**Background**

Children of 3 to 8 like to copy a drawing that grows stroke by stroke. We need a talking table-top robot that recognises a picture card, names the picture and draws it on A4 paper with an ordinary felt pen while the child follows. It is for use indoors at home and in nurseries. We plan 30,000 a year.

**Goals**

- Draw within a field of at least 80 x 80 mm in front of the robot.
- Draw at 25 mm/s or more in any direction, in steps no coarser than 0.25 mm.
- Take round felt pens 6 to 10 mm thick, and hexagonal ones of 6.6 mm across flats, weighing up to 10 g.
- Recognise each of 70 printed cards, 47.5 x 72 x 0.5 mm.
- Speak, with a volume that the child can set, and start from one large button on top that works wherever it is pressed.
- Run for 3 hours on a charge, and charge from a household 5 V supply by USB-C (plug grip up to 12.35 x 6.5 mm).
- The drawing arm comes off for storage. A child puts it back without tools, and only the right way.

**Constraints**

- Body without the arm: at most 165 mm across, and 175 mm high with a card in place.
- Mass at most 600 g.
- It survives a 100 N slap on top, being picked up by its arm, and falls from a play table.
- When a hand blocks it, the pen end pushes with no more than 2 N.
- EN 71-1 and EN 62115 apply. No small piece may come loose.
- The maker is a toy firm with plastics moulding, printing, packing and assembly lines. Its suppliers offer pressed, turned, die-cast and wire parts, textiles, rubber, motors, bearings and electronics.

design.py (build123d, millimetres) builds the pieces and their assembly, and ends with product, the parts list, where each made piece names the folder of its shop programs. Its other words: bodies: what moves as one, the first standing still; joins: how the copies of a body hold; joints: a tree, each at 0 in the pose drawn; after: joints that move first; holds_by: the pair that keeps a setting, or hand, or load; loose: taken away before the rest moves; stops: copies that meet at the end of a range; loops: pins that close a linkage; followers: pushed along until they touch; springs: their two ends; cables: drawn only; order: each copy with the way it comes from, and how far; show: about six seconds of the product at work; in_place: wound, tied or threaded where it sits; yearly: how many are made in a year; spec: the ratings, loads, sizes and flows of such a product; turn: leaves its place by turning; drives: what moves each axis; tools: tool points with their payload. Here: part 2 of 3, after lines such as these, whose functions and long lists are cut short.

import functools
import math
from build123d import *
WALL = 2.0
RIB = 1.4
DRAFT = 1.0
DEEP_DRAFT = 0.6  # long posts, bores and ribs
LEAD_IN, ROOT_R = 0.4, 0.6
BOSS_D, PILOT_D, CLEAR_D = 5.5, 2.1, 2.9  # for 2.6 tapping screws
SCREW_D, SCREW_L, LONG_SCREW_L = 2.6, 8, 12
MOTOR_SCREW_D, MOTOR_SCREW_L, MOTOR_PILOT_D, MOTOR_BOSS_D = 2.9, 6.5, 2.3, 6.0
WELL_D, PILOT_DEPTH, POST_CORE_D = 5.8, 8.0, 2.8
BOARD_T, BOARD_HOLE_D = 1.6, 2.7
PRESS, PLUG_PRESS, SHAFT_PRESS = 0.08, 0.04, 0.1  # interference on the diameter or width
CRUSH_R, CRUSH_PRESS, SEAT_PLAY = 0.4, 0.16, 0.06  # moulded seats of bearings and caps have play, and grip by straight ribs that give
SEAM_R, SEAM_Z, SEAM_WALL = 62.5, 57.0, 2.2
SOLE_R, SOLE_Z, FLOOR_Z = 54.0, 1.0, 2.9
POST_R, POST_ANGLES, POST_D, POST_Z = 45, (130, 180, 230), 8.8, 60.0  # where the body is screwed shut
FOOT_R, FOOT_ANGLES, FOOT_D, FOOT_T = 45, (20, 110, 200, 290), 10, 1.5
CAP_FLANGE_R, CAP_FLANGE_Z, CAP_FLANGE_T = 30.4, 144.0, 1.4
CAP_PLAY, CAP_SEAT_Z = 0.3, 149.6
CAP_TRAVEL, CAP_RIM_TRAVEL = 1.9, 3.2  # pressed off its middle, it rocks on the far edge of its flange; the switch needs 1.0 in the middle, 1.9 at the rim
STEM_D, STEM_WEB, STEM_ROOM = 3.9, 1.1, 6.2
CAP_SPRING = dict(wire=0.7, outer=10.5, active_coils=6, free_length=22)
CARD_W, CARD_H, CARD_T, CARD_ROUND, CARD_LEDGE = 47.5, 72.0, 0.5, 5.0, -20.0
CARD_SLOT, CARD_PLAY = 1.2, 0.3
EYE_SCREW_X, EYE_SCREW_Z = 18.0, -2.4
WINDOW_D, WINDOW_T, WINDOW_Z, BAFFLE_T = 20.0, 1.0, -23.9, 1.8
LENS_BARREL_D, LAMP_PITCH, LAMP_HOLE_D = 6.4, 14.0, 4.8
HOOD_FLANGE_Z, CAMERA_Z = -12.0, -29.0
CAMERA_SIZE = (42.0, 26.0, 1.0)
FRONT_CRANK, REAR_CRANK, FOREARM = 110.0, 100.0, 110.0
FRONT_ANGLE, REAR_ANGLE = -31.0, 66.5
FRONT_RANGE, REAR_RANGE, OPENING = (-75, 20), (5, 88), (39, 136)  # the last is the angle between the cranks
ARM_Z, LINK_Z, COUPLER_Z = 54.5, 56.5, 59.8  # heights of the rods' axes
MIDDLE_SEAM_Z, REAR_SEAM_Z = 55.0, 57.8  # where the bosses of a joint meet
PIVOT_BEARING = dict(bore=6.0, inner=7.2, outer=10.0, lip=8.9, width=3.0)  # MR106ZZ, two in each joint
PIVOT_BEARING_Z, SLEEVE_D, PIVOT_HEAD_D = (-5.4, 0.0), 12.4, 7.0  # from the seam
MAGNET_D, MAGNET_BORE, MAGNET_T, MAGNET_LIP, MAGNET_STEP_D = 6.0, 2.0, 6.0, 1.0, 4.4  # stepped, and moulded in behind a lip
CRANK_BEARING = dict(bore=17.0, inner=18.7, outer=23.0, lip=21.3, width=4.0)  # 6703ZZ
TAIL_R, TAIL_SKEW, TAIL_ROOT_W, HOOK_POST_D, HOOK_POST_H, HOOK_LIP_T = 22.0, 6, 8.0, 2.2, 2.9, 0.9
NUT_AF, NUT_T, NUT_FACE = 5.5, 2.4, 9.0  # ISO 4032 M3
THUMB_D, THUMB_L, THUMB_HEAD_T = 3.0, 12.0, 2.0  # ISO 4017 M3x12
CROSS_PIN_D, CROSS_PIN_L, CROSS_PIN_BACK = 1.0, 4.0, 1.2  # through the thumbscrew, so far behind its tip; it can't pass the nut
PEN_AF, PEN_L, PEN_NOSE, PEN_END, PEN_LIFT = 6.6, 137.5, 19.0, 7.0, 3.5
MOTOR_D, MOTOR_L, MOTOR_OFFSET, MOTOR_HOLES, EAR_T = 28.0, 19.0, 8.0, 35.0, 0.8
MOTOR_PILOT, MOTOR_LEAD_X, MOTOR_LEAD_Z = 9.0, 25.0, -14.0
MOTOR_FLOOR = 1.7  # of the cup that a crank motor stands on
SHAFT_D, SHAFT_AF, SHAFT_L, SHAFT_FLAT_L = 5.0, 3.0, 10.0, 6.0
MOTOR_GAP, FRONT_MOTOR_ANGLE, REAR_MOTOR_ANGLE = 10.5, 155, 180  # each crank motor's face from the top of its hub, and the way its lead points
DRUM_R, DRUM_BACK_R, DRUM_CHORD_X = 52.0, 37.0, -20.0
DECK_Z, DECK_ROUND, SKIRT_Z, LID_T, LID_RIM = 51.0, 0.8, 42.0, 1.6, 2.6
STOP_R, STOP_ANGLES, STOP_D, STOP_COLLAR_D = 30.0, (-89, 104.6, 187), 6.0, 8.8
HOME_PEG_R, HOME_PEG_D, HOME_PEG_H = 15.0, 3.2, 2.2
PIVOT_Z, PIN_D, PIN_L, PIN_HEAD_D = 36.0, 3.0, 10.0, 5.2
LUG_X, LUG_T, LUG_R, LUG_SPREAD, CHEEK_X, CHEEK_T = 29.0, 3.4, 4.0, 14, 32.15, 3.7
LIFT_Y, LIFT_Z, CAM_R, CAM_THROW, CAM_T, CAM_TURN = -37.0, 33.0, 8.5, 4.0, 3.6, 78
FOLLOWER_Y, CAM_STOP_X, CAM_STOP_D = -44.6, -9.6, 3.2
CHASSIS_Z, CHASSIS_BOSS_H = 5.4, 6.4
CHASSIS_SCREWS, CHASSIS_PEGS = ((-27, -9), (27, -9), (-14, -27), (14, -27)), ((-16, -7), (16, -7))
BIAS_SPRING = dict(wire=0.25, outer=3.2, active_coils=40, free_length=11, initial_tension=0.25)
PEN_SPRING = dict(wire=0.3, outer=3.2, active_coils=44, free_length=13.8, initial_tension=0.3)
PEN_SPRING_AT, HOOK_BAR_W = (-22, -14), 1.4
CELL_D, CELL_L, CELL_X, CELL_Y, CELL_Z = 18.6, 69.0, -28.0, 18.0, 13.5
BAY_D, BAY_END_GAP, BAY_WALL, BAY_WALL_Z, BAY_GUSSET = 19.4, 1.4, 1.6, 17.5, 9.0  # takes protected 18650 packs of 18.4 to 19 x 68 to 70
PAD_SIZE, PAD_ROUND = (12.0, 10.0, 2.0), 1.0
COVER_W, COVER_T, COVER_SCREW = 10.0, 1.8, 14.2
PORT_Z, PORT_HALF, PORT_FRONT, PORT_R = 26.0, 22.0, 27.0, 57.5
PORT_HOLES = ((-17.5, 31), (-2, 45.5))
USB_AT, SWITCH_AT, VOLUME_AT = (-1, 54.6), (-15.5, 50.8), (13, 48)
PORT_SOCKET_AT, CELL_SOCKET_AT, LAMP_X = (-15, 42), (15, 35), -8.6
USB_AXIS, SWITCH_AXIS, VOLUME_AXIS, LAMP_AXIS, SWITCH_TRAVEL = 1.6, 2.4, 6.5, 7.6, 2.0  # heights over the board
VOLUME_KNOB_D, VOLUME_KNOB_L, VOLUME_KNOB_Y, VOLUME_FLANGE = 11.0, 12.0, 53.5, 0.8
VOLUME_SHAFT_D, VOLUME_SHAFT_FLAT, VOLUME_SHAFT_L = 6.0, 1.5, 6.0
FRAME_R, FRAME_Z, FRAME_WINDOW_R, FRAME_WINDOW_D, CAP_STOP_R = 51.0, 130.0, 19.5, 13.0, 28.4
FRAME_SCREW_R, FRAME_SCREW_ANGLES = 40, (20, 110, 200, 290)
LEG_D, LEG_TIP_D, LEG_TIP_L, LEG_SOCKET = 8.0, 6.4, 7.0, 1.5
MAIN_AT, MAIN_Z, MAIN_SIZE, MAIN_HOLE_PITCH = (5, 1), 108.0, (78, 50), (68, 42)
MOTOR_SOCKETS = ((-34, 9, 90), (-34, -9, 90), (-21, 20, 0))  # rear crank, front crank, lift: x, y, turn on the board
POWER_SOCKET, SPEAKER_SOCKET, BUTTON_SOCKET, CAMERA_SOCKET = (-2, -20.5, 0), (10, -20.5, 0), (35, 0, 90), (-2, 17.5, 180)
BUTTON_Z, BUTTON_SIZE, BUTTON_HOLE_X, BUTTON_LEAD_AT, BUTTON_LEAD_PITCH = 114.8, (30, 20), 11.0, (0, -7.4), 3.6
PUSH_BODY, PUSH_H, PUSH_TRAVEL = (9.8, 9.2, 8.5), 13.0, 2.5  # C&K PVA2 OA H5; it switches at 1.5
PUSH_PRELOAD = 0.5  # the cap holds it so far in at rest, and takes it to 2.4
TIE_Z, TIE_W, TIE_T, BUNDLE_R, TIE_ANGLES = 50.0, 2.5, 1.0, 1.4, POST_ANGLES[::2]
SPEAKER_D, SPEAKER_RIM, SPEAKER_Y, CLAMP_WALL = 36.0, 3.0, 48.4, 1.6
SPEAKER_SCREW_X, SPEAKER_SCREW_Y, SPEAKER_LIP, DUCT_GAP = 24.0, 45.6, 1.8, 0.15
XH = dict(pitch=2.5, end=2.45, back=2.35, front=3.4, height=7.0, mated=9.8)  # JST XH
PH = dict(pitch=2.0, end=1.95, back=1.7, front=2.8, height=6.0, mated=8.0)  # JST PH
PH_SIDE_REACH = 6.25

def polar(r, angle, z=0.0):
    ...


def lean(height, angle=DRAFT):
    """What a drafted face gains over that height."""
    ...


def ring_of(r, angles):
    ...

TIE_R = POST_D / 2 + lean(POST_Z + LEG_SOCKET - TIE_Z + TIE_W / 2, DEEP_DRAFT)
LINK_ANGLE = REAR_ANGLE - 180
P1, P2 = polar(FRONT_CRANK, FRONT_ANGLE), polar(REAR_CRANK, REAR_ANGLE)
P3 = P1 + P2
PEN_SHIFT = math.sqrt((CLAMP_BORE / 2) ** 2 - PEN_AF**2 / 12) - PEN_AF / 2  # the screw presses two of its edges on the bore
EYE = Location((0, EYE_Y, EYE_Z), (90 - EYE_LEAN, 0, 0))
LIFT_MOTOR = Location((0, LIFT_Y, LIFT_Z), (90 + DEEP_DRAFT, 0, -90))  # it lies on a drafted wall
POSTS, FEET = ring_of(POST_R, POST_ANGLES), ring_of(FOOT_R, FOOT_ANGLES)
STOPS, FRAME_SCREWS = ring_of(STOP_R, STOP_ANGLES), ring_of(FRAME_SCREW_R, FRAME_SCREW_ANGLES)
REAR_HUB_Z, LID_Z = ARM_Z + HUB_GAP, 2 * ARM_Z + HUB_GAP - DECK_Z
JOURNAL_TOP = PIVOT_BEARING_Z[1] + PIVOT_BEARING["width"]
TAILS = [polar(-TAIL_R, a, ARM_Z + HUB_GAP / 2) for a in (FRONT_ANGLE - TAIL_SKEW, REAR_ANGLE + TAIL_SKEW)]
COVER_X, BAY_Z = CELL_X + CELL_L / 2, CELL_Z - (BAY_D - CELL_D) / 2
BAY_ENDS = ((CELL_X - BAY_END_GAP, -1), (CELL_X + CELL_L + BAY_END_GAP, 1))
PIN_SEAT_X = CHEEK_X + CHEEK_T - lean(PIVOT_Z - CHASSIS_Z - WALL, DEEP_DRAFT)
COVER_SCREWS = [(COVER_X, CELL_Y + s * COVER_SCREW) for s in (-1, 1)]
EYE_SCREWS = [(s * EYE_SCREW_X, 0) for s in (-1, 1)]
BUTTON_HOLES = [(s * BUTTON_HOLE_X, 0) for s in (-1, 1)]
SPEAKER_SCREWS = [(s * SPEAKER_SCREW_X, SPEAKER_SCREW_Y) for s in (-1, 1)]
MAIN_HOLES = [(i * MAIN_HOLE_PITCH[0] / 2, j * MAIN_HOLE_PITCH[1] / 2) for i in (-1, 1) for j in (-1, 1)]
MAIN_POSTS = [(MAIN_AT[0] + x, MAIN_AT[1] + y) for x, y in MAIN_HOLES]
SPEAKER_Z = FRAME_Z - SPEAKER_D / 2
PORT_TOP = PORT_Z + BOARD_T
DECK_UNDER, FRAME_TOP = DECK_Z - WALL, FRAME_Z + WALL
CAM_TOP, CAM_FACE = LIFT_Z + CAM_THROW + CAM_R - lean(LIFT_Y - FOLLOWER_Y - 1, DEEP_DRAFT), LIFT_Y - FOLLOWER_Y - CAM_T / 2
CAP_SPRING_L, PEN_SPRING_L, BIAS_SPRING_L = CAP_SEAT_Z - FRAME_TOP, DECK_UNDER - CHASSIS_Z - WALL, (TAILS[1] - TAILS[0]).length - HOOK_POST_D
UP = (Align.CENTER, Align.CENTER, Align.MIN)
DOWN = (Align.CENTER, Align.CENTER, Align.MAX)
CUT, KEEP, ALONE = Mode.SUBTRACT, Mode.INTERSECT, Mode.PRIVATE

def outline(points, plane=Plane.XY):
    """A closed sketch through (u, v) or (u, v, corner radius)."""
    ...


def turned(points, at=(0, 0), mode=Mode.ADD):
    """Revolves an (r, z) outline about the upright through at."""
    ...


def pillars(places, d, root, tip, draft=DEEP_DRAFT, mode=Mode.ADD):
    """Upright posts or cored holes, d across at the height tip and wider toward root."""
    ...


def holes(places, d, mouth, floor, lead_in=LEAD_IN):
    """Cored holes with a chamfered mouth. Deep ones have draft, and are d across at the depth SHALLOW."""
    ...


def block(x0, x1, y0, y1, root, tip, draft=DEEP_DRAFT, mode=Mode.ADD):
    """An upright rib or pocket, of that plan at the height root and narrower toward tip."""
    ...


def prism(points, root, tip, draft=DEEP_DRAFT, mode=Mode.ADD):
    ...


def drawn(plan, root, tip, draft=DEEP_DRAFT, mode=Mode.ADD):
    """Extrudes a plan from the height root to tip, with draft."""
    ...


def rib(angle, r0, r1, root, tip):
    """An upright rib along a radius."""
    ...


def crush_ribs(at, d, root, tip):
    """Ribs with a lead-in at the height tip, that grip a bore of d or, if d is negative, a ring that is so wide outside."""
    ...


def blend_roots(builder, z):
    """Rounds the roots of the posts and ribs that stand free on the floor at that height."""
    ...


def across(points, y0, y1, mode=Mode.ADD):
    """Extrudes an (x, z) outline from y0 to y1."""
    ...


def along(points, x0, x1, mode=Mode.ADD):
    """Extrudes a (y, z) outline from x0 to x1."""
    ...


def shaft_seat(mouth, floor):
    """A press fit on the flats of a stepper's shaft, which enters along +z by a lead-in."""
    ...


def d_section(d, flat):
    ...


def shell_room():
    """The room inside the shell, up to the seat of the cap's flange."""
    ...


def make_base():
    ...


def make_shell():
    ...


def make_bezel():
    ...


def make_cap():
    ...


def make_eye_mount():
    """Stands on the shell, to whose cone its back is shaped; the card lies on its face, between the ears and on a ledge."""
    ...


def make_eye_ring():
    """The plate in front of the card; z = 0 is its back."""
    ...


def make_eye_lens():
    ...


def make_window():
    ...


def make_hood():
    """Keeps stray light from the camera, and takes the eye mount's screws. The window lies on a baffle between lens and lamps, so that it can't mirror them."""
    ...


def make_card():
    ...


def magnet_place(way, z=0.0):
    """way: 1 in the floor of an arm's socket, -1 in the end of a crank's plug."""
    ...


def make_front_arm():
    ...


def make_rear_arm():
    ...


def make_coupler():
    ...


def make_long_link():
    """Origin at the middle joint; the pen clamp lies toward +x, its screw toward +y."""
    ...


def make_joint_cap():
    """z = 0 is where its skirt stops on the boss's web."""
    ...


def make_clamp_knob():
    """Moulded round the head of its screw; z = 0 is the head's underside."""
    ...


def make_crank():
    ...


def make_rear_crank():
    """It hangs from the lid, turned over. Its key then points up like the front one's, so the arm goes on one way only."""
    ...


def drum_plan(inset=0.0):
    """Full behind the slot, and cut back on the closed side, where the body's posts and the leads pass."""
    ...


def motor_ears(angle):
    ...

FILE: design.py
def motor_seat(mouth, back, face, angle):
    """A cup behind the plate from mouth to back: it holds a crank's bearing and centres the motor, whose ears get a boss each."""
    way, seat, lip = math.copysign(1, face - mouth), (CRANK_BEARING["outer"] + SEAT_PLAY) / 2, CRANK_BEARING["lip"] / 2 + 0.05
    shoulder, floor = mouth + way * CRANK_BEARING["width"], face - way * MOTOR_FLOOR
    pillars([(0, 0)], CRANK_BEARING["outer"] + 3.4, back, face)
    turned([(0, mouth), (seat + LEAD_IN, mouth), (seat + 0.04, mouth + way * LEAD_IN), (seat, shoulder), (lip + 0.05, shoulder), (lip, floor), (0, floor)], mode=CUT)
    crush_ribs((0, 0), -CRANK_BEARING["outer"], shoulder, mouth + way * 0.6)
    holes([(0, 0)], MOTOR_PILOT + 0.16, face, floor)
    pillars(motor_ears(angle), MOTOR_BOSS_D, back, face)
    holes(motor_ears(angle), MOTOR_PILOT_D, face, mouth + way * 0.7)


def hook_bar(z0, z1):
    """Two slots through a plate; the pen spring is hooked round the bar between them."""
    x, y = PEN_SPRING_AT
    for s in (-1, 1):
        block(x - 1, x + 1, y + s * HOOK_BAR_W / 2, y + s * (HOOK_BAR_W / 2 + 1.6), z0, z1, 0, CUT)


def pin_hole(side, x0, mouth, v=False):
    """The way of a tilt pin, inward from its chamfered mouth to x0. With v its roof is a V, which the drum's weight seats on the pin without play."""
    r, sunk = (PIN_D / 2 + 0.2, 0.2 * math.sqrt(2)) if v else (PIN_D / 2, 0)
    with BuildPart(mode=ALONE) as hole:
        axis, wide = Axis((0, 0, PIVOT_Z - sunk), (1, 0, 0)), r + 0.6
        edge = [(x0, 0), (x0, r), (mouth - 0.6, r), (mouth, wide), (2 * DRUM_R, wide), (2 * DRUM_R, 0)]
        revolve(outline([(side * x, PIVOT_Z - sunk + z) for x, z in edge], Plane.XZ), axis)
        if v:
            flank = r / math.sqrt(2)
            along([(0, PIVOT_Z - sunk), (flank, PIVOT_Z - sunk + flank), (0, PIVOT_Z - sunk + 2 * flank), (-flank, PIVOT_Z - sunk + flank)], side * x0, side * 2 * DRUM_R)
    return hole.part


def lug_hole(side):
    return pin_hole(side, LUG_X - 0.5, LUG_X + LUG_T, True)


def cheek_hole(side):
    return pin_hole(side, CHEEK_X, PIN_SEAT_X + 0.2)


def make_drum():
    edge, apex = DECK_Z - DECK_ROUND, PIVOT_Z - LUG_R / math.sin(math.radians(LUG_SPREAD))
    spread = lean(DECK_UNDER - apex, LUG_SPREAD)
    # Both cranks home by turning anticlockwise until they stall: the front one's tail on a peg, the rear one on the second post.
    # The rear one starts 5 degrees ahead, which takes the pen clear of the eye. They end 68 degrees apart, and reach that from any pose.
    tail = (TAIL_ROOT_W - (TAIL_ROOT_W - HOOK_POST_D) * HOME_PEG_R / TAIL_R) / 2
    home = FRONT_RANGE[1] - TAIL_SKEW
    home_peg = polar(-HOME_PEG_R, home) + polar(tail + HOME_PEG_D / 2 + 0.1, home - 90)
    with BuildPart() as deck:
        drawn(drum_plan(), edge, DECK_Z, 0)
        fillet(deck.edges().group_by(Axis.Z)[-1], DECK_ROUND - 0.05)
    with BuildPart() as drum:
        # Wall on the closed side, with a gap through which the bias spring is hooked on
        drawn(drum_plan(), edge, LID_Z, DRAFT)
        drawn(drum_plan(WALL - lean(LID_Z - DECK_Z) + 0.2), LID_Z, edge, DEEP_DRAFT, CUT)
        prism([(-1.5, -60), (60, -60), (60, 60), (-7, 60)], LID_Z, edge, DRAFT, CUT)
        block(-DRUM_R, DRUM_CHORD_X - 2, -26, -9, LID_Z, edge, DRAFT, CUT)
        # Deck and skirt
        add(deck.part)
        drawn(drum_plan(), edge, SKIRT_Z, DRAFT)
        drawn(drum_plan(WALL - 0.2), SKIRT_Z, DECK_UNDER, DRAFT, CUT)
        # Posts that carry the lid and end the cranks' swing
        pillars(STOPS, STOP_D, DECK_Z, LID_Z)
        holes(STOPS, PILOT_D, LID_Z, DECK_Z)
        pillars([tuple(home_peg)[:2]], HOME_PEG_D, DECK_Z, DECK_Z + HOME_PEG_H, 0)
        motor_seat(DECK_Z, DECK_UNDER, ARM_Z - MOTOR_GAP, FRONT_MOTOR_ANGLE)
        # Lugs for the tilt pins, the rib that rides on the cam, and one that keeps the cam on its shaft
        for s in (-1, 1):
            with BuildPart(mode=ALONE) as lug:
                along([(-spread, DECK_UNDER), (0, apex, LUG_R), (spread, DECK_UNDER)], s * LUG_X, s * (LUG_X + LUG_T))
                block(s * LUG_X, s * (LUG_X + LUG_T), -10, 10, DECK_UNDER, PIVOT_Z - 5, mode=KEEP)
                add(lug_hole(s), mode=CUT)
            add(lug.part)
        block(-11, 11, FOLLOWER_Y - 1, FOLLOWER_Y + 1, DECK_UNDER, CAM_TOP, 2)
        block(-RIB / 2, RIB / 2, 1 - DRUM_R, FOLLOWER_Y - CAM_T / 2 - 1, DECK_UNDER, SKIRT_Z + 0.2)
        blend_roots(drum, DECK_UNDER)
        hook_bar(DECK_UNDER, DECK_Z)
    return drum.part


def make_drum_lid():
    top = LID_Z + LID_T
    with BuildPart() as lid:
        drawn(drum_plan(), LID_Z, top + LID_RIM, DRAFT)
        drawn(drum_plan(RIB), top + LID_RIM, top, DRAFT, CUT)
        motor_seat(LID_Z, top, REAR_HUB_Z + MOTOR_GAP, REAR_MOTOR_ANGLE)
        # Ribs from the cup to the screws, and collars that centre it on the drum's posts
        for angle in STOP_ANGLES:
            rib(angle, 12.4, STOP_R - 3.5, top, top + LID_RIM)
        pillars(STOPS, STOP_COLLAR_D, LID_Z, LID_Z - WALL, DRAFT)
        holes(STOPS, STOP_D + 0.2, LID_Z - WALL, LID_Z, 0.3)
        holes(STOPS, CLEAR_D, top, LID_Z, 0)
    return lid.part


def make_chassis():
    """A plate with two cheeks for the tilt pins, and a gable for the lift motor with a post on which the cam homes."""
    top, front, ear_z, outer = CHASSIS_Z + WALL, LIFT_Y - WALL - 0.3, LIFT_Z - MOTOR_OFFSET, CHEEK_X + CHEEK_T
    side = [(22, front), (22, -26, 2), (outer + 1.5, -16, 3), (outer + 1.5, 8), (LUG_X, 8), (LUG_X, -1)]
    with BuildPart() as chassis:
        across([(-21.5, top), (21.5, top), (21.2, ear_z + 3.5, 2), (6, LIFT_Z + 6.5, 3), (-6, LIFT_Z + 6.5, 3), (-21.2, ear_z + 3.5, 2)], front, LIFT_Y + 1)
        with Locations(LIFT_MOTOR):
            Box(4 * MOTOR_D, 4 * MOTOR_D, 2, align=DOWN, mode=CUT)
        with BuildSketch(Plane.XZ.offset(-front)):
            with Locations((-MOTOR_HOLES / 2, ear_z), (MOTOR_HOLES / 2, ear_z)):
                Circle(MOTOR_BOSS_D / 2)
        extrude(amount=4, taper=DRAFT)
        with BuildSketch(Plane.XZ.offset(-front)):
            with Locations((CAM_STOP_X, LIFT_Z)):
                Circle(CAM_STOP_D / 2 + 0.1)
        extrude(amount=front - FOLLOWER_Y + CAM_T / 2, taper=DRAFT)
        with BuildSketch(Plane.XZ.offset(-LIFT_Y - 1)):
            with Locations((-MOTOR_HOLES / 2, ear_z), (MOTOR_HOLES / 2, ear_z)):
                Circle(MOTOR_PILOT_D / 2)
            with Locations((0, LIFT_Z)):
                Circle(MOTOR_PILOT / 2 + 0.05)
        extrude(amount=9, mode=CUT)
        prism(side + [(-p[0], *p[1:]) for p in side[::-1]], CHASSIS_Z, top, 0)
        for s in (-1, 1):
            with BuildPart(mode=ALONE) as gusset:
                along([(LIFT_Y - 1, top), (LIFT_Y + 10, top), (LIFT_Y - 1, ear_z - 5)], s * 19, s * (19 + RIB + 0.2))
                block(s * 19, s * (19 + RIB + 0.2), LIFT_Y - 3, 0, top, ear_z, mode=KEEP)
            add(gusset.part)
            with BuildPart(mode=ALONE) as cheek:
                along([(-13, top), (7.5, top), (4.2, PIVOT_Z + 4, 3.2), (-4.2, PIVOT_Z + 4, 3.2)], s * CHEEK_X, s * outer)
                block(s * CHEEK_X, s * outer, -16, 10, top, PIVOT_Z + 5, mode=KEEP)
                add(cheek_hole(s), mode=CUT)
            add(cheek.part)
            # Cradle, in which the drum's lug lies until its pin lifts it
            with BuildPart(mode=ALONE) as cradle:
                for y in (-LUG_R + 1.3, LUG_R - 1.3):
                    block(s * (LUG_X + 0.4), s * (CHEEK_X + 1), y - 0.9, y + 0.9, top, PIVOT_Z - 1)
                with Locations(Plane.YZ * Pos(0, PIVOT_Z)):
                    Cylinder(LUG_R + 0.3, 2 * DRUM_R, mode=CUT)
            add(cradle.part)
            # Rib from gusset to cheek
            prism([(s * x, y) for x, y in ((19, -33), (20.6, -33), (20.6, -26), (34.6, -11.2), (33.4, -10.1), (19, -25.4))][::s], top, top + 5)
        pillars(CHASSIS_SCREWS, BOSS_D, top, CHASSIS_Z + CHASSIS_BOSS_H)
        holes(CHASSIS_SCREWS, PILOT_D, CHASSIS_Z, CHASSIS_Z + CHASSIS_BOSS_H)
        holes(CHASSIS_PEGS, 3.2, CHASSIS_Z, top)
        # Window in which the lift motor's lead turns round
        outlet = LIFT_Y - MOTOR_LEAD_Z
        prism([(x, outlet + y, 1.5) for x, y in ((-4.5, -3), (4.5, -3), (4.5, 9.5), (-4.5, 9.5))], CHASSIS_Z, top, 0, CUT)
        hook_bar(CHASSIS_Z, top)
    return chassis.part


def make_lift_cam():
    """An eccentric, in the coordinates of its motor; its high point lies toward -x."""
    with BuildPart() as cam:
        turned([(0, CAM_FACE), (CAM_R, CAM_FACE, 0.3), (CAM_R, CAM_FACE + CAM_T, 0.3), (0, CAM_FACE + CAM_T)], (-CAM_THROW, 0))
        pillars([(0, 0)], SHAFT_D + 2.8, CAM_FACE + 1, SHAFT_L - SHAFT_FLAT_L, DRAFT)
        shaft_seat(SHAFT_L - SHAFT_FLAT_L, SHAFT_L)
        holes([(-CAM_THROW - 3.2, 0)], 4.6, CAM_FACE + CAM_T, CAM_FACE + 1.4, 0)
    return cam.part


def make_cell_cover():
    """A strap over the middle of the cell, which it presses on a foam pad."""
    r, reach = BAY_D / 2, COVER_SCREW + 3.4
    with BuildPart() as cover:
        with BuildSketch(Plane.YZ.offset(COVER_X)):
            with Locations((CELL_Y, CELL_Z)):
                Rectangle(2 * reach, 2 * WALL)
            with Locations((CELL_Y, BAY_Z)):
                Circle(r + COVER_T)
                Circle(r, mode=CUT)
        extrude(amount=COVER_W / 2, both=True)
        block(COVER_X - COVER_W / 2, COVER_X + COVER_W / 2, CELL_Y - reach, CELL_Y + reach, CELL_Z, CELL_Z + BAY_D, mode=KEEP)
        holes(COVER_SCREWS, CLEAR_D, CELL_Z + WALL, CELL_Z, 0)
    return cover.part


def make_cell_pad():
    with BuildPart() as pad:
        with BuildSketch():
            RectangleRounded(*PAD_SIZE[:2], PAD_ROUND)
        extrude(amount=PAD_SIZE[2])
    return pad.part


def duct_room():
    """The speaker's duct ends so close to the shell."""
    return Pos(0, -DUCT_GAP, 0) * shell_room()


def make_head_frame():
    """Hangs in the shell with boards and speaker; its hollow legs take the screws that shut the body."""
    neck, anvil, stop = POST_Z + LEG_TIP_L, CAP_SEAT_Z - CAP_TRAVEL, CAP_FLANGE_Z - CAP_FLANGE_T - CAP_RIM_TRAVEL
    grow, r = lean(FRAME_Z - neck, DEEP_DRAFT), SPEAKER_D / 2
    with BuildPart() as frame:
        # Roof of the speaker's duct, and two webs that close it over the speaker's rim
        block(-SPEAKER_SCREW_X - 3.6, SPEAKER_SCREW_X + 3.6, SPEAKER_SCREW_Y - 6, SEAM_R, FRAME_Z, FRAME_TOP, 0)
        add(duct_room(), mode=KEEP)
        with BuildPart(mode=ALONE) as webs:
            for s in (-1, 1):
                block(s * 5, s * (r - 0.1), SPEAKER_Y - 0.3, SPEAKER_Y + SPEAKER_RIM / 2 - 0.05, FRAME_Z, SPEAKER_Z + 6.5)
            with Locations(Plane.XZ.offset(-SPEAKER_Y) * Pos(0, SPEAKER_Z)):
                Cylinder(r + 0.05, 2 * SPEAKER_RIM, mode=CUT)
        add(webs.part)
        turned([(0, FRAME_Z), (FRAME_R, FRAME_Z), (FRAME_R - 0.1, FRAME_TOP + 2.5), (FRAME_R - RIB - 0.1, FRAME_TOP + 2.5), (FRAME_R - RIB - 0.2, FRAME_TOP), (0, FRAME_TOP)])
        for at in POSTS:
            turned([(0, POST_Z), (LEG_TIP_D / 2 - 0.3, POST_Z), (LEG_TIP_D / 2, POST_Z + 0.3), (LEG_TIP_D / 2 + 0.1, neck - 1.5), (LEG_D / 2, neck), (LEG_D / 2 + grow, FRAME_Z), (0, FRAME_Z)], at)
        pillars(POSTS, LEG_D - 2.8, FRAME_TOP, neck + 0.5, mode=CUT)
        holes(POSTS, PILOT_D, POST_Z, neck + 1)
        # The cap lands on this tube, or at its rim on the ring, so that neither stem nor switch takes a hand's force; the stem hangs free in it
        pillars([(0, 0)], STEM_ROOM + 2.2, FRAME_TOP, anvil)
        pillars([(0, 0)], STEM_ROOM, FRAME_Z, anvil, mode=CUT)
        for angle in range(0, 360, 60):
            rib(angle, CAP_SPRING["outer"] / 2 + 0.5, CAP_STOP_R, FRAME_TOP, stop - 2)
        turned([(CAP_STOP_R - RIB / 2, FRAME_TOP), (CAP_STOP_R - RIB / 2 + 0.1, stop), (CAP_STOP_R + RIB / 2 - 0.1, stop), (CAP_STOP_R + RIB / 2, FRAME_TOP)])
        for angle in FRAME_SCREW_ANGLES:
            rib(angle, CAP_STOP_R, FRAME_SCREW_R - BOSS_D / 2 - 0.6, FRAME_TOP, stop - 3)
        # Posts for the boards, and bosses for the speaker clamp
        pillars(MAIN_POSTS, BOSS_D, FRAME_Z, MAIN_Z)
        holes(MAIN_POSTS, PILOT_D, MAIN_Z, MAIN_Z + PILOT_DEPTH)
        pillars(MAIN_POSTS, POST_CORE_D, FRAME_TOP, MAIN_Z + PILOT_DEPTH + 1.2, mode=CUT)
        pillars(BUTTON_HOLES, BOSS_D, FRAME_Z, BUTTON_Z + BOARD_T)
        holes(BUTTON_HOLES, PILOT_D, BUTTON_Z + BOARD_T, FRAME_Z)
        pillars(SPEAKER_SCREWS, 2 * SCREW_D, FRAME_TOP, FRAME_TOP + 4.6)
        holes(SPEAKER_SCREWS, PILOT_D, FRAME_Z, FRAME_TOP + 5)
        # Collars that centre it on the shell's bosses
        pillars(FRAME_SCREWS, BOSS_D + 2.8, FRAME_TOP, FRAME_TOP + 1.5, DRAFT)
        holes(FRAME_SCREWS, BOSS_D + 0.2, FRAME_TOP + 1.5, FRAME_TOP, 0.3)
        holes(FRAME_SCREWS, CLEAR_D, FRAME_Z, FRAME_TOP, 0)
        # Windows that let the sound and the warmth through
        holes(ring_of(FRAME_WINDOW_R, range(30, 360, 60)), FRAME_WINDOW_D, FRAME_TOP, FRAME_Z, 0)
        blend_roots(frame, FRAME_Z)
    return frame.part


def speaker_u(r, half):
    """An upright U round the speaker's axis, open upward, that is 2 x half thick at the bottom and drafted all round."""
    low, top = SPEAKER_Z - r, FRAME_Z
    grow, rise = lean(top - low, DEEP_DRAFT), lean(top - SPEAKER_Z, DEEP_DRAFT)
    with BuildPart(mode=ALONE) as form:
        with BuildSketch(Plane.XZ.offset(-SPEAKER_Y)):
            with BuildLine():
                ThreePointArc((-r, SPEAKER_Z), (0, low), (r, SPEAKER_Z))
                Polyline((r, SPEAKER_Z), (r + rise, top), (-r - rise, top), (-r, SPEAKER_Z))
            make_face()
        extrude(amount=half + 1, both=True)
        block(-2 * r, 2 * r, SPEAKER_Y - half - grow, SPEAKER_Y + half + grow, top, low - 1, mode=KEEP)
    return form.part


def make_speaker_clamp():
    """A grooved stirrup with a duct to the grille: the speaker's rim drops into it, and is drawn up against the head frame, which closes the duct."""
    r, reach = SPEAKER_D / 2, SEAM_R - SPEAKER_Y
    with BuildPart() as clamp:
        add(speaker_u(r + 0.2, reach))
        block(-SPEAKER_D, SPEAKER_D, 0, SPEAKER_Y, SPEAKER_Z - SPEAKER_D, FRAME_TOP, 0, CUT)
        add(duct_room(), mode=KEEP)
        add(speaker_u(r + CLAMP_WALL, SPEAKER_RIM / 2 + CLAMP_WALL - 0.2))
        for s in (-1, 1):
            prism([(s * r, SPEAKER_Y + 2), (s * r, SPEAKER_SCREW_Y - 3.2), (s * (SPEAKER_SCREW_X + 3.2), SPEAKER_SCREW_Y - 3.2, 2), (s * (SPEAKER_SCREW_X + 3.2), SPEAKER_Y + 0.6, 2)],
                  FRAME_Z - WALL, FRAME_Z, 0)
        add(speaker_u(r, SPEAKER_RIM / 2), mode=CUT)
        add(speaker_u(r - SPEAKER_LIP, reach), mode=CUT)
        holes(SPEAKER_SCREWS, CLEAR_D, FRAME_Z - WALL, FRAME_Z, 0)
    return clamp.part


def make_volume_knob():
    r = VOLUME_KNOB_D / 2
    with BuildPart() as knob:
        # The flange lies behind the wall of the base, so that no child can pull the knob off
        turned([(0, 0), (r + VOLUME_FLANGE, 0), (r + VOLUME_FLANGE - 0.1, 1.8), (r, 1.8), (r - lean(VOLUME_KNOB_L), VOLUME_KNOB_L, 0.8), (0, VOLUME_KNOB_L)])
        drawn(d_section(VOLUME_SHAFT_D - PRESS, VOLUME_SHAFT_FLAT), 0, VOLUME_SHAFT_L, 0, CUT)
        pillars([(0, -0.7)], 3.8, VOLUME_SHAFT_L, VOLUME_KNOB_L - WALL, DRAFT, CUT)
        with PolarLocations(r + 0.1, 12):
            with Locations((0, 0, VOLUME_KNOB_L - 5)):
                Cone(0.6, 0.8, 6, align=UP, mode=CUT)
    return knob.part


def coil(spring, length):
    with BuildPart() as part:
        Cylinder(spring["outer"] / 2, length, align=UP)
        Cylinder(spring["outer"] / 2 - spring["wire"], length, align=UP, mode=CUT)
    return part.part


def make_cap_spring():
    return coil(CAP_SPRING, CAP_SPRING_L)


def make_pen_spring():
    return coil(PEN_SPRING, PEN_SPRING_L)


def make_bias_spring():
    return coil(BIAS_SPRING, BIAS_SPRING_L)


def make_main_board():
    with BuildPart() as board:
        with BuildSketch():
            RectangleRounded(*MAIN_SIZE, 3)
            with Locations(*MAIN_HOLES):
                Circle(BOARD_HOLE_D / 2, mode=CUT)
        extrude(amount=BOARD_T)
    return board.part


def make_port_board():
    """Its back edge follows the wall of the base."""
    with BuildPart() as board:
        with BuildSketch():
            with Locations((0, PORT_FRONT)):
                Rectangle(2 * PORT_HALF, PORT_R, align=(Align.CENTER, Align.MIN))
            Circle(PORT_R, mode=KEEP)
            with Locations(*PORT_HOLES):
                Circle(BOARD_HOLE_D / 2, mode=CUT)
            # Holes for the lugs of the volume control and the power switch
            with Locations((VOLUME_AT[0], VOLUME_AT[1] - 3.3)):
                with GridLocations(10, 0, 2, 1):
                    SlotOverall(2.1, 1.8, rotation=90, mode=CUT)
            with Locations(SWITCH_AT):
                with GridLocations(8.2, 0, 2, 1):
                    Circle(0.75, mode=CUT)
        extrude(amount=BOARD_T)
    return board.part


def make_button_board():
    with BuildPart() as board:
        with BuildSketch():
            RectangleRounded(*BUTTON_SIZE, 2)
            with Locations(*BUTTON_HOLES):
                Circle(BOARD_HOLE_D / 2, mode=CUT)
        extrude(amount=BOARD_T)
    return board.part


# ======================================================================== bought pieces


def make_motor():
    """28BYJ-48 geared stepper. Origin on its face at the shaft; the can and its lead lie toward +x."""
    with BuildPart() as motor:
        turned([(0, 0), (MOTOR_D / 2, 0), (MOTOR_D / 2, -MOTOR_L, 0.8), (0, -MOTOR_L)], (MOTOR_OFFSET, 0))
        with BuildSketch():
            with Locations((MOTOR_OFFSET, 0)):
                SlotCenterToCenter(MOTOR_HOLES, 7, rotation=90)
                with GridLocations(0, MOTOR_HOLES, 1, 2):
                    Circle(2.1, mode=CUT)
        extrude(amount=-EAR_T)
        block(MOTOR_OFFSET, MOTOR_LEAD_X, -7.3, 7.3, -0.5, 2 - MOTOR_L, 0)
        Cylinder(MOTOR_PILOT / 2, 1.5, align=UP)
        pillars([(0, 0)], SHAFT_D + 0.06, 1.5, -4, 0, CUT)
    return motor.part


def make_motor_shaft():
    with BuildPart() as shaft:
        pillars([(0, 0)], SHAFT_D, -4, SHAFT_L, 0)
        for s in (-1, 1):
            block(-SHAFT_D, SHAFT_D, s * SHAFT_AF / 2, s * SHAFT_D, SHAFT_L - SHAFT_FLAT_L, SHAFT_L, 0, CUT)
        chamfer(shaft.edges().group_by(Axis.Z)[-1], 0.3)
    return shaft.part


def cross_recess(d, top):
    for w, h in ((d, d / 4), (d / 4, d)):
        block(-w / 2, w / 2, -h / 2, h / 2, top, top - 0.4 * d, 0, CUT)


def tapping_screw(d, length):
    with BuildPart() as screw:
        turned([(0, -length), (0.1 * d, -length), (d / 2, 0.8 * d - length), (d / 2, 0), (0.95 * d, 0), (0.95 * d, 0.48 * d), (0.63 * d, 0.83 * d), (0, 0.83 * d)])
        cross_recess(d, 0.83 * d)
    return screw.part


def make_pivot_screw():
    r = SCREW_D / 2
    with BuildPart() as screw:
        turned([(0, -SCREW_L), (0.8, -SCREW_L), (r, 1 - SCREW_L), (r, 0), (PIVOT_HEAD_D / 2, 0), (PIVOT_HEAD_D / 2, 0.6), (2.4, 0.7), (2.2, 2.1, 0.6), (0, 2.1)])
        cross_recess(SCREW_D, 2.1)
    return screw.part


def make_thumbscrew():
    with BuildPart() as screw:
        with BuildSketch():
            RegularPolygon(NUT_AF / 2, 6, major_radius=False)
        extrude(amount=THUMB_HEAD_T)
        turned([(0, 0), (THUMB_D / 2, 0), (THUMB_D / 2, 0.36 - THUMB_L), (THUMB_D / 2 - 0.36, -THUMB_L), (0, -THUMB_L)])
        # Drilled for the cross pin
        with Locations(Location((0, 0, CROSS_PIN_BACK - THUMB_L), (90, 0, 0))):
            Cylinder(CROSS_PIN_D / 2, THUMB_D + 1, mode=CUT)
    return screw.part


def make_nut():
    with BuildPart() as nut:
        with BuildSketch():
            RegularPolygon(NUT_AF / 2, 6, major_radius=False, rotation=30)
            Circle(THUMB_D / 2, mode=CUT)
        extrude(amount=NUT_T)
    return nut.part


def slug(d, length, edge):
    with BuildPart() as part:
        Cylinder(d / 2, length, align=UP)
        chamfer(part.edges().filter_by(GeomType.CIRCLE), edge)
    return part.part


def make_magnet():
    with BuildPart() as magnet:
        bore, step, r = MAGNET_BORE / 2, MAGNET_STEP_D / 2, MAGNET_D / 2
        turned([(bore, 0), (step, 0), (step, MAGNET_LIP), (r, MAGNET_LIP), (r, MAGNET_T), (bore, MAGNET_T)])
    return magnet.part


def make_tilt_pin():
    """Round head, and three ridges under it, 3.25 across, that bite into the cheek; the plain end is the pivot. z = 0 is the head's underside."""
    r = PIN_D / 2
    with BuildPart() as pin:
        turned([(0, -1.5), (PIN_HEAD_D / 2, -1.5, 1.2), (PIN_HEAD_D / 2, 0), (r, 0), (r, PIN_L - 0.6), (r - 0.6, PIN_L), (0, PIN_L)])
        with PolarLocations(r - 0.25, 3):
            Cone(0.375, 0.24, CHEEK_T - 0.7, align=UP)
    return pin.part


def bearing_ring(part, bore, inner, outer, lip, width):
    """The inner ring of a shielded ball bearing with its raceway, or the outer one with its shields and, as one bead, its balls."""
    sunk, gap, ball = 0.15, inner / 2 + 0.03, width / 4
    with BuildPart() as ring:
        if part == "inner":
            turned([(bore / 2, 0), (inner / 2, 0), (inner / 2, width), (bore / 2, width)])
        else:
            turned([(gap, sunk), (lip / 2, sunk), (lip / 2, 0), (outer / 2, 0, 0.15), (outer / 2, width, 0.15), (lip / 2, width), (lip / 2, width - sunk), (gap, width - sunk)])
        with Locations((0, 0, width / 2)):
            Torus(inner / 2 + 0.55 * ball, ball - 0.02 * (part == "outer"), mode=CUT if part == "inner" else Mode.ADD)
    return ring.part

def make_cable_tie():
    """Drawn tight round a post of the base and a lead on each side of it."""
    with BuildPart() as tie:
        for grow, mode in ((TIE_T, Mode.ADD), (0, CUT)):
            with BuildSketch():
                Ellipse(TIE_R + grow, TIE_R + 2 * BUNDLE_R + 0.1 + grow)
            extrude(amount=TIE_W / 2, both=True, mode=mode)
        with Locations((-TIE_R - 0.2, 0, 0)):
            Box(3.8, 4.6, 4.6, align=(Align.MAX, Align.CENTER, Align.CENTER))
    return tie.part


def make_foot():
    with BuildPart() as foot:
        Cone(FOOT_D / 2 - 0.8, FOOT_D / 2, FOOT_T, align=DOWN)
    return foot.part


def make_pen():
    """A hexagonal felt pen, standing on its tip."""
    top = PEN_L - PEN_END
    with BuildPart() as pen:
        with BuildSketch(Plane.XY.offset(PEN_NOSE - 2)):
            RegularPolygon(PEN_AF / 2, 6, major_radius=False)
        extrude(amount=top - PEN_NOSE + 2)
        turned([(0, PEN_NOSE - 2), (2.7, PEN_NOSE - 2), (4.1, PEN_NOSE), (4.1, top - 1), (3.1, top), (0, top)], mode=KEEP)
        turned([(0, 0), (0.6, 0, 0.4), (1.15, 2.5), (1.15, 5), (1.6, 5), (2.5, PEN_NOSE - 2), (2.7, top), (2.65, PEN_L, 0.8), (0, PEN_L)])
    return pen.part


def make_camera():
    """Lens and two lamps on a small board, looking along +z."""
    with BuildPart() as camera:
        with BuildSketch():
            RectangleRounded(*CAMERA_SIZE[:2], 3)
            with Locations(*EYE_SCREWS):
                Circle(BOARD_HOLE_D / 2, mode=CUT)
        extrude(amount=-CAMERA_SIZE[2])
        Box(8, 8, 3, align=UP)
        Cylinder(LENS_BARREL_D / 2, 5, align=UP)
        with GridLocations(LAMP_PITCH, 0, 2, 1):
            Box(2.8, 3.5, 0.8, align=UP)
    return camera.part


def make_speaker():
    """Origin in the middle of its rim; it sounds toward +z."""
    r, half = SPEAKER_D / 2, SPEAKER_RIM / 2
    with BuildPart() as speaker:
        turned([(0, 0.5), (5, -0.5), (r - 2.5, half - 0.5), (r - 2.5, half), (r, half), (r, -half), (r - 2.5, -half), (9, -half - 1.5), (9, -half - 4.5, 0.5), (0, -half - 4.5)])
    return speaker.part


def socket(poles, pitch, end, back, front, height, mated, side=False):
    """A keyed header, with its origin in the middle of its pins; upright, or lying with its mouth toward -y."""
    half = (poles - 1) * pitch / 2 + end
    with BuildPart(socket_plane(front, height) if side else Plane.XY) as header:
        with Locations((0, (back - front) / 2)):
            Box(2 * half, back + front, height, align=UP)
            with Locations((0, 0, 1.5)):
                Box(2 * half - 1.4, back + front - 1.4, height, align=UP, mode=CUT)
        with Locations((0, back, 2.5)):
            Box(pitch, 1.6, height, align=UP, mode=CUT)
    return header.part


def socket_plane(front, height, **_):
    return Plane.XZ.shift_origin((0, 0, front)).offset(PH_SIDE_REACH - height)


def plug(poles, pitch, end, back, front, height, mated):
    half = (poles - 1) * pitch / 2 + end
    with BuildPart() as housing:
        with Locations((0, (back - front) / 2, 1.5)):
            Box(2 * half - 1.4 + PLUG_PRESS, back + front - 1.4 + PLUG_PRESS, mated - 1.5, align=UP)
        with Locations((0, (back - front) / 2, mated)):
            Box(2 * half, back + front - 1.4, 1.2, align=DOWN)
        with Locations((0, back - 0.7, 3)):
            Box(pitch - 0.2, 1.2, mated - 3, align=UP)
    return housing.part


def make_camera_socket():
    with BuildPart() as header:
        block(-7.9, 7.9, -4.4, 0.8, 0, 2.5, 0)
        block(-5.6, 5.6, -4.4, -1.0, 1.0, 1.5, 0, CUT)
    return header.part


def make_usb_socket():
    """USB Type-C receptacle, mouth toward +y: opening 8.34 x 2.56, tongue 6.69 x 0.7."""
    with BuildPart() as usb:
        with BuildSketch(Plane.XZ):
            with Locations((0, USB_AXIS)):
                RectangleRounded(8.94, 2 * USB_AXIS, 1.3)
        extrude(amount=3.4, both=True)
        with BuildSketch(Plane.XZ.offset(-3.4)):
            with Locations((0, USB_AXIS)):
                SlotOverall(8.34, 2.56)
        extrude(amount=6.2, mode=CUT)
        block(-3.35, 3.35, -3, 1.7, USB_AXIS - 0.35, USB_AXIS + 0.35, 0)
    return usb.part


def make_power_switch():
    with BuildPart() as body:
        Box(8.6, 4.4, 4.7, align=UP)
        block(-2 - SWITCH_TRAVEL / 2, 2 + SWITCH_TRAVEL / 2, -1.4, 1.4, SWITCH_AXIS - 1.05, SWITCH_AXIS + 1.05, 0, CUT)
        block(-1 - SWITCH_TRAVEL / 2, 1 + SWITCH_TRAVEL / 2, 0, 3, SWITCH_AXIS - 1.05, SWITCH_AXIS + 1.05, 0, CUT)
    return body.part


def make_power_slider():
    with BuildPart() as slider:
        block(-2, 2, -1.35, 1.35, SWITCH_AXIS - 1, SWITCH_AXIS + 1, 0)
        block(-1, 1, 0, 10.2, SWITCH_AXIS - 1, SWITCH_AXIS + 1, 0)
    return slider.part


def make_volume_control():
    with BuildPart() as body:
        Box(9.8, 6.8, 12, align=UP)
        with Locations(Plane.ZX.offset(-2) * Pos(VOLUME_AXIS, 0)):
            Cylinder(VOLUME_SHAFT_D / 2 + 0.03, 6, align=UP, mode=CUT)
    return body.part


def make_volume_shaft():
    """z = 0 is where the knob begins."""
    with BuildPart() as shaft:
        pillars([(0, 0)], VOLUME_SHAFT_D, VOLUME_AT[1] - 2 - VOLUME_KNOB_Y, VOLUME_SHAFT_L, 0)
        chamfer(shaft.edges().group_by(Axis.Z)[-1], 0.3)
        block(-VOLUME_SHAFT_D, VOLUME_SHAFT_D, VOLUME_SHAFT_FLAT, VOLUME_SHAFT_D, -0.5, VOLUME_SHAFT_L, 0, CUT)
    return shaft.part


def make_push_switch():
    with BuildPart() as body:
        Box(*PUSH_BODY, align=UP)
        holes([(0, 0)], 4.26, PUSH_BODY[2], PUSH_BODY[2] - 3, 0)
    return body.part


def make_push_plunger():
    with BuildPart() as plunger:
        pillars([(0, 0)], 4.2, PUSH_BODY[2] - 3 + PUSH_TRAVEL - PUSH_PRELOAD, PUSH_H - PUSH_PRELOAD, 0)
    return plunger.part


# ======================================================================== where the copies stand


def upright(place, z, turn=0.0):
    return Location((*tuple(place)[:2], z), (0, 0, turn))


def inverted(place, z, turn=0.0):
    return upright(place, z, turn) * Rot(180, 0, 0)


def on_board(board, x, y, turn=0.0):
    return board * Location((x, y, BOARD_T), (0, 0, turn))


CENTRE = (0, 0)
FRONT, REAR = upright(CENTRE, ARM_Z, FRONT_ANGLE), upright(CENTRE, ARM_Z, REAR_ANGLE)
LINK = upright(P1, LINK_Z, LINK_ANGLE)
CLAMP = LINK * Pos(FOREARM, 0, 0) * Rot(-90, 0, 0)  # z runs out along the thumbscrew
THUMB = CLAMP * Pos(0, 0, PEN_AF / 2 - PEN_SHIFT + THUMB_L)
PEN = LINK * Pos(FOREARM, -PEN_SHIFT, PEN_LIFT - LINK_Z)
JOINTS = [(P1, MIDDLE_SEAM_Z), (P2, REAR_SEAM_Z), (P3, REAR_SEAM_Z)]
REAR_HUB = inverted(CENTRE, REAR_HUB_Z, REAR_ANGLE)
FRONT_MOTOR, REAR_MOTOR = upright(CENTRE, ARM_Z - MOTOR_GAP, FRONT_MOTOR_ANGLE), inverted(CENTRE, REAR_HUB_Z + MOTOR_GAP, REAR_MOTOR_ANGLE)
CRANK_BEARINGS = [inverted(CENTRE, DECK_Z), upright(CENTRE, LID_Z)]
PIVOT_BEARINGS = [upright(at, seam + z) for at, seam in JOINTS for z in PIVOT_BEARING_Z]
BIAS = Location(Plane(TAILS[0], z_dir=TAILS[1] - TAILS[0])) * Pos(0, 0, HOOK_POST_D / 2)
PADS = [upright((COVER_X, CELL_Y), FLOOR_Z), *[Location(Plane((x, CELL_Y, BAY_WALL_Z - PAD_SIZE[1] / 2), (0, 1, 0), (-s, 0, 0))) for x, s in BAY_ENDS]]
MOTOR_SCREW_PLACES = [Pos(MOTOR_OFFSET, s * MOTOR_HOLES / 2, -EAR_T) * Rot(180, 0, 0) for s in (-1, 1)]
MAIN, PORT, BUTTON = inverted(MAIN_AT, MAIN_Z), upright(CENTRE, PORT_Z), upright(CENTRE, BUTTON_Z)
PORT_SOCKET, CELL_SOCKET = on_board(PORT, *PORT_SOCKET_AT, -90), on_board(PORT, *CELL_SOCKET_AT, 90)
SIDE_PLUG = Location(socket_plane(**PH))
VOLUME = Location((VOLUME_AT[0], VOLUME_KNOB_Y, PORT_TOP + VOLUME_AXIS), (-90, 0, 0))
HOME = Location()

if __name__ == "__main__":
    joint_cap, motor, motor_shaft, pivot_screw, foot = make_joint_cap(), make_motor(), make_motor_shaft(), make_pivot_screw(), make_foot()
    crank_inner, crank_outer, pivot_inner, pivot_outer = (bearing_ring(part, **size) for size in (CRANK_BEARING, PIVOT_BEARING) for part in ("inner", "outer"))
    screw, long_screw = tapping_screw(SCREW_D, SCREW_L), tapping_screw(SCREW_D, LONG_SCREW_L)
    motor_screw, magnet, pin, pad, tie = tapping_screw(MOTOR_SCREW_D, MOTOR_SCREW_L), make_magnet(), make_tilt_pin(), make_cell_pad(), make_cable_tie()
    motor_socket, motor_plug, four_plug, three_plug = socket(5, **XH), plug(5, **XH), plug(4, **PH), plug(3, **PH)
    assembly = Compound(children=[
        HOME * make_base(),  # Base-1
        HOME * make_shell(),  # Shell-1
        HOME * make_bezel(),  # Slot bezel-1
        HOME * make_cap(),  # Cap-1
        EYE * make_eye_mount(),  # Eye mount-1
        EYE * Pos(0, 0, CARD_SLOT) * make_eye_ring(),  # Eye ring-1
        EYE * Pos(0, 0, CARD_SLOT) * make_eye_lens(),  # Eye lens-1
        EYE * Pos(0, CARD_LEDGE + CARD_H / 2, 0) * make_card(),  # Card-1
        EYE * Pos(0, 0, WINDOW_Z) * make_window(),  # Reader window-1
        EYE * make_hood(),  # Camera hood-1
        EYE * Pos(0, 0, CAMERA_Z) * make_camera(),  # Camera-1
        HOME * make_chassis(),  # Chassis-1
        HOME * make_drum(),  # Drum-1
        HOME * make_drum_lid(),  # Drum lid-1
        *[place * motor for place in (FRONT_MOTOR, REAR_MOTOR)],  # Crank motor
        FRONT * Pos(0, 0, -MOTOR_GAP) * motor_shaft,  # Crank motor shaft-1
        REAR_HUB * Pos(0, 0, -MOTOR_GAP) * motor_shaft,  # Crank motor shaft-2
        LIFT_MOTOR * motor,  # Lift motor-1
        LIFT_MOTOR * motor_shaft,  # Lift motor shaft-1
        LIFT_MOTOR * make_lift_cam(),  # Lift cam-1
        *[Location((s * PIN_SEAT_X, 0, PIVOT_Z), (0, -s * 90, 0)) * pin for s in (-1, 1)],  # Tilt pin
        upright(PEN_SPRING_AT, CHASSIS_Z + WALL) * make_pen_spring(),  # Pen spring-1
        BIAS * make_bias_spring(),  # Bias spring-1
        FRONT * make_crank(),  # Crank-1
        REAR_HUB * make_rear_crank(),  # Rear crank-1
        *[place * crank_inner for place in CRANK_BEARINGS],  # Crank bearing inner ring
        *[place * crank_outer for place in CRANK_BEARINGS],  # Crank bearing outer ring
        *[place * pivot_inner for place in PIVOT_BEARINGS],  # Pivot bearing inner ring
        *[place * pivot_outer for place in PIVOT_BEARINGS],  # Pivot bearing outer ring
        *[place * magnet_place(side) * magnet for side in (-1, 1) for place in (FRONT, REAR)],  # Magnet
        FRONT * make_front_arm(),  # Front arm-1
        REAR * make_rear_arm(),  # Rear arm-1
        upright(P2, COUPLER_Z, FRONT_ANGLE) * make_coupler(),  # Coupler-1
        LINK * make_long_link(),  # Long link-1
        *[upright(at, seam + JOURNAL_TOP) * pivot_screw for at, seam in JOINTS],  # Pivot screw
        *[upright(at, seam + JOURNAL_TOP) * joint_cap for at, seam in JOINTS],  # Joint cap
        CLAMP * Pos(0, 0, NUT_FACE - NUT_T) * make_nut(),  # Clamp nut-1
        THUMB * make_thumbscrew(),  # Thumbscrew-1
        THUMB * make_clamp_knob(),  # Clamp knob-1
        THUMB * Location((0, CROSS_PIN_L / 2, CROSS_PIN_BACK - THUMB_L), (90, 0, 0)) * slug(CROSS_PIN_D + PLUG_PRESS, CROSS_PIN_L, 0.15),  # Cross pin-1
        PEN * make_pen(),  # Pen-1
        Location((CELL_X, CELL_Y, CELL_Z), (0, 90, 0)) * slug(CELL_D, CELL_L, 0.5),  # Cell-1
        HOME * make_cell_cover(),  # Cell cover-1
        *[place * pad for place in PADS],  # Cell pad
        PORT * make_port_board(),  # Port board-1
        on_board(PORT, *USB_AT) * make_usb_socket(),  # Charging socket-1
        on_board(PORT, *SWITCH_AT) * make_power_switch(),  # Power switch-1
        on_board(PORT, SWITCH_AT[0] - SWITCH_TRAVEL / 2, SWITCH_AT[1]) * make_power_slider(),  # Power slider-1
        on_board(PORT, *VOLUME_AT) * make_volume_control(),  # Volume control-1
        VOLUME * make_volume_shaft(),  # Volume shaft-1
        VOLUME * make_volume_knob(),  # Volume knob-1
        PORT_SOCKET * socket(4, **PH, side=True),  # Port socket-1
        CELL_SOCKET * socket(3, **PH, side=True),  # Cell socket-1
        HOME * make_head_frame(),  # Head frame-1
        upright(CENTRE, FRAME_TOP) * make_cap_spring(),  # Cap spring-1
        BUTTON * make_button_board(),  # Button board-1
        on_board(BUTTON, *CENTRE) * make_push_switch(),  # Button switch-1
        on_board(BUTTON, *CENTRE) * make_push_plunger(),  # Button plunger-1
        MAIN * make_main_board(),  # Main board-1
        *[on_board(MAIN, *at) * motor_socket for at in MOTOR_SOCKETS],  # Motor socket
        *[on_board(MAIN, *at) * motor_plug for at in MOTOR_SOCKETS],  # Motor plug
        on_board(MAIN, *POWER_SOCKET) * socket(4, **PH),  # Power socket-1
        *[place * four_plug for place in (on_board(MAIN, *POWER_SOCKET), PORT_SOCKET * SIDE_PLUG)],  # Four-pole plug
        on_board(MAIN, *BUTTON_SOCKET) * socket(3, **PH),  # Button socket-1
        *[place * three_plug for place in (on_board(MAIN, *BUTTON_SOCKET), CELL_SOCKET * SIDE_PLUG)],  # Three-pole plug
        on_board(MAIN, *SPEAKER_SOCKET) * socket(2, **PH),  # Speaker socket-1
        on_board(MAIN, *SPEAKER_SOCKET) * plug(2, **PH),  # Speaker plug-1
        on_board(MAIN, *CAMERA_SOCKET) * make_camera_socket(),  # Camera socket-1
        Location((0, SPEAKER_Y, SPEAKER_Z), (-90, 0, 0)) * make_speaker(),  # Speaker-1
        HOME * make_speaker_clamp(),  # Speaker clamp-1
        *[place * ear * motor_screw for place in (FRONT_MOTOR, REAR_MOTOR, LIFT_MOTOR) for ear in MOTOR_SCREW_PLACES],  # Motor screw
        *[upright(at, LID_Z + LID_T) * screw for at in STOPS],  # Lid screw
        *[inverted(at, CHASSIS_Z - 1.6) * screw for at in CHASSIS_SCREWS],  # Chassis screw
        *[upright(at, CELL_Z + WALL) * screw for at in COVER_SCREWS],  # Cover screw
        *[upright(at, PORT_TOP) * screw for at in PORT_HOLES],  # Port board screw
        *[inverted(at, FRAME_Z) * screw for at in FRAME_SCREWS],  # Frame screw
        *[inverted(at, BUTTON_Z) * screw for at in BUTTON_HOLES],  # Button board screw
        *[inverted(at, MAIN_Z - BOARD_T) * screw for at in MAIN_POSTS],  # Main board screw
        *[inverted(at, FRAME_Z - WALL) * screw for at in SPEAKER_SCREWS],  # Speaker screw
        *[inverted(at, POST_Z - WALL) * screw for at in POSTS],  # Body screw
        *[EYE * inverted(at, CAMERA_Z - CAMERA_SIZE[2]) * screw for at in EYE_SCREWS],  # Camera screw
        *[EYE * upright(at, EYE_SCREW_Z) * long_screw for at in EYE_SCREWS],  # Eye screw
        *[upright(polar(POST_R, a), TIE_Z, a - 180) * tie for a in TIE_ANGLES],  # Cable tie
        *[upright(at, FOOT_T) * foot for at in FEET],  # Foot
    ])


# ======================================================================== the product

RED, WHITE, BLACK, GREEN = "#e3120b plastic", "white plastic", "black plastic", "#1c7a3c plastic"
X, Y, Z, NEG_X, NEG_Z = [1, 0, 0], [0, 1, 0], [0, 0, 1], [-1, 0, 0], [0, 0, -1]


def spot(place, x=0.0, y=0.0, z=0.0):
    return [round(v, 3) for v in (place * Pos(x, y, z)).position]


def way(place, x=0.0, y=0.0, z=0.0):
    return [round(v, 6) for v in (place * Pos(x, y, z)).position - place.position]


def copies(name, count):
    return [f"{name}-{k + 1}" for k in range(count)]


def rings(part, joint):
    """The inner or outer rings in the middle joint (1), the rear elbow (2) or the outer corner (3)."""
    return copies(f"Pivot bearing {part} ring", 2 * joint)[-2:]


def put_bearings(joint):
    return [put(list(pair), source) for pair, source in zip(zip(rings("inner", joint), rings("outer", joint)), (NEG_Z, Z))]


def made(name, material="ABS", finish=RED, **more):
    return {name: {"folder": name.lower().replace(" ", "_"), "material": material, "finish": finish, **more}}


def bought(what, finish, material, grams, **more):
    return {"bought": what, "finish": finish, "material": material, "grams": grams, **more}


def put(names, source=None, travel=30):
    return {"put": [names] if isinstance(names, str) else names, **({"from": source, "travel": travel} if source else {})}


def lead_end(place, body="body"):
    """Where a lead leaves a part along z, with its cores side by side along x."""
    return body, place.position, Vector(way(place, z=1)), Vector(way(place, x=1))


def plug_end(place, series):
    return lead_end(place * Pos(0, (series["back"] - series["front"]) / 2, series["mated"]))


def motor_end(place, body="drum"):
    return lead_end(place * Pos(MOTOR_LEAD_X, 0, MOTOR_LEAD_Z) * Rot(0, 90, 90), body)


def lead(colours, d, start, start_pitch, via, end, end_pitch, flat=False):
    """The cores of one lead, from pin 1 on: side by side at start and end, and bundled (or flat) through the (point, heading) of via."""
    count, cores = len(colours), []
    for k, colour in enumerate(colours):
        place, turn, side = k - (count - 1) / 2, math.tau * k / count, start[3]
        stations = [(start[0], start[1] + start[3] * start_pitch * place, start[2])]
        for at, heading in via:
            heading = Vector(heading).normalized()
            side = (side - heading * side.dot(heading)).normalized()
            round_off = (side * -math.cos(turn) + heading.cross(side) * math.sin(turn)) * (d / 2 / math.sin(math.pi / count))
            stations.append(("body", Vector(at) + (side * start_pitch * place if flat else round_off), heading))
        stations.append((end[0], end[1] + end[3] * end_pitch * place, -end[2]))
        cores.append({"d": d, "finish": f"{colour} plastic", "through": [[body, list(at), list(heading)] for body, at, heading in stations]})
    return cores


def through_tie(post, side, up=1):
    """The way of a lead beside one of the two tied posts; side: 1 anticlockwise of it."""
    angle = TIE_ANGLES[post]
    return [(polar(POST_R, angle, TIE_Z + up * z) + polar(side * (TIE_R + BUNDLE_R + 0.1), angle + 90), (0, 0, up)) for z in (-3, 3)]


def cranks_for(x, y):
    reach, bearing = math.hypot(x, y), math.degrees(math.atan2(y, x))
    front = bearing + math.degrees(math.acos((reach**2 + FRONT_CRANK**2 - FOREARM**2) / (2 * reach * FRONT_CRANK)))
    back = polar(FRONT_CRANK, front) - Vector(x, y, 0)
    return {"front crank": round(front - FRONT_ANGLE, 1), "rear crank": round(math.degrees(math.atan2(back.Y, back.X)) - REAR_ANGLE, 1)}


def pen_down(y):
    """The cam's turn at which the tip just meets the paper, so far in front; turned further, the arm gives and the spring presses."""
    return {"pen lift": round(math.degrees(math.acos(1 - PEN_LIFT * FOLLOWER_Y / (y - 3) / CAM_THROW)), 1)}


HOUSE = [(-20, -152), (10, -152), (40, -152), (40, -118), (10, -88), (-20, -118), (-20, -152)]
TILT = round(math.degrees(math.asin(CAM_THROW * (1 - math.cos(math.radians(CAM_TURN))) / -FOLLOWER_Y)), 2)
STEPPER, LIFT_STEPPER = "28BYJ-48 geared stepper motor 5 V 0.2 A, 64:1", "28BYJ-48 geared stepper motor 5 V 0.2 A, 32:1"
SLIDE_SWITCH, PUSH_SWITCH, POTENTIOMETER = "slide switch SK-12D07 G8, 50 V 0.3 A", "momentary push switch C&K PVA2 OA H5, 32 V 0.1 A", "potentiometer RK09K 10k"
LARGE_BEARING, SMALL_BEARING = "ball bearing 6703ZZ, 17 x 23 x 4", "ball bearing MR106ZZ, 6 x 10 x 3"
SCREW = {"bought": f"TAPPING {SCREW_D}x{SCREW_L}"}
MOTOR_CORES = ["blue", "#f08cb4", "yellow", "orange", "red"]
BEZEL_ASKEW, FOLD = (FRONT_ANGLE + REAR_ANGLE) / 2 - 10, [a - (REAR_ANGLE - FRONT_ANGLE) for a in OPENING]
OUT, IN, RIBBON_X = way(EYE, z=1), way(EYE, z=-1), MAIN_AT[0] + CAMERA_SOCKET[0]

product = {
    "name": "Drawing and writing robot",
    "yearly": 30000,
    "pieces": {
        **made("Base"), **made("Shell", finish=WHITE), **made("Slot bezel"), **made("Cap"),
        **made("Eye mount"), **made("Eye ring"),
        **made("Eye lens", "acrylic", "#3f6fd8 plastic"),
        **made("Card", "card", "#ecebe8 plastic"), **made("Reader window", "PC", "clear"), **made("Camera hood", finish=BLACK),
        **made("Chassis", finish=WHITE), **made("Drum", finish=WHITE), **made("Drum lid", finish=WHITE),
        **made("Crank", "acetal (POM)", WHITE), **made("Rear crank", "acetal (POM)", WHITE), **made("Lift cam", "acetal (POM)", WHITE),
        **made("Front arm"), **made("Rear arm"), **made("Coupler"), **made("Long link"), **made("Joint cap"), **made("Clamp knob", finish=WHITE),
        **made("Cell cover", finish=WHITE), **made("Head frame", finish=WHITE), **made("Speaker clamp", finish=WHITE), **made("Volume knob", finish=WHITE),
        **made("Pen spring", "spring steel", "steel"), **made("Bias spring", "spring steel", "steel"), **made("Cap spring", "spring steel", "steel"),
        **made("Cell pad", "foam", "black foam"),
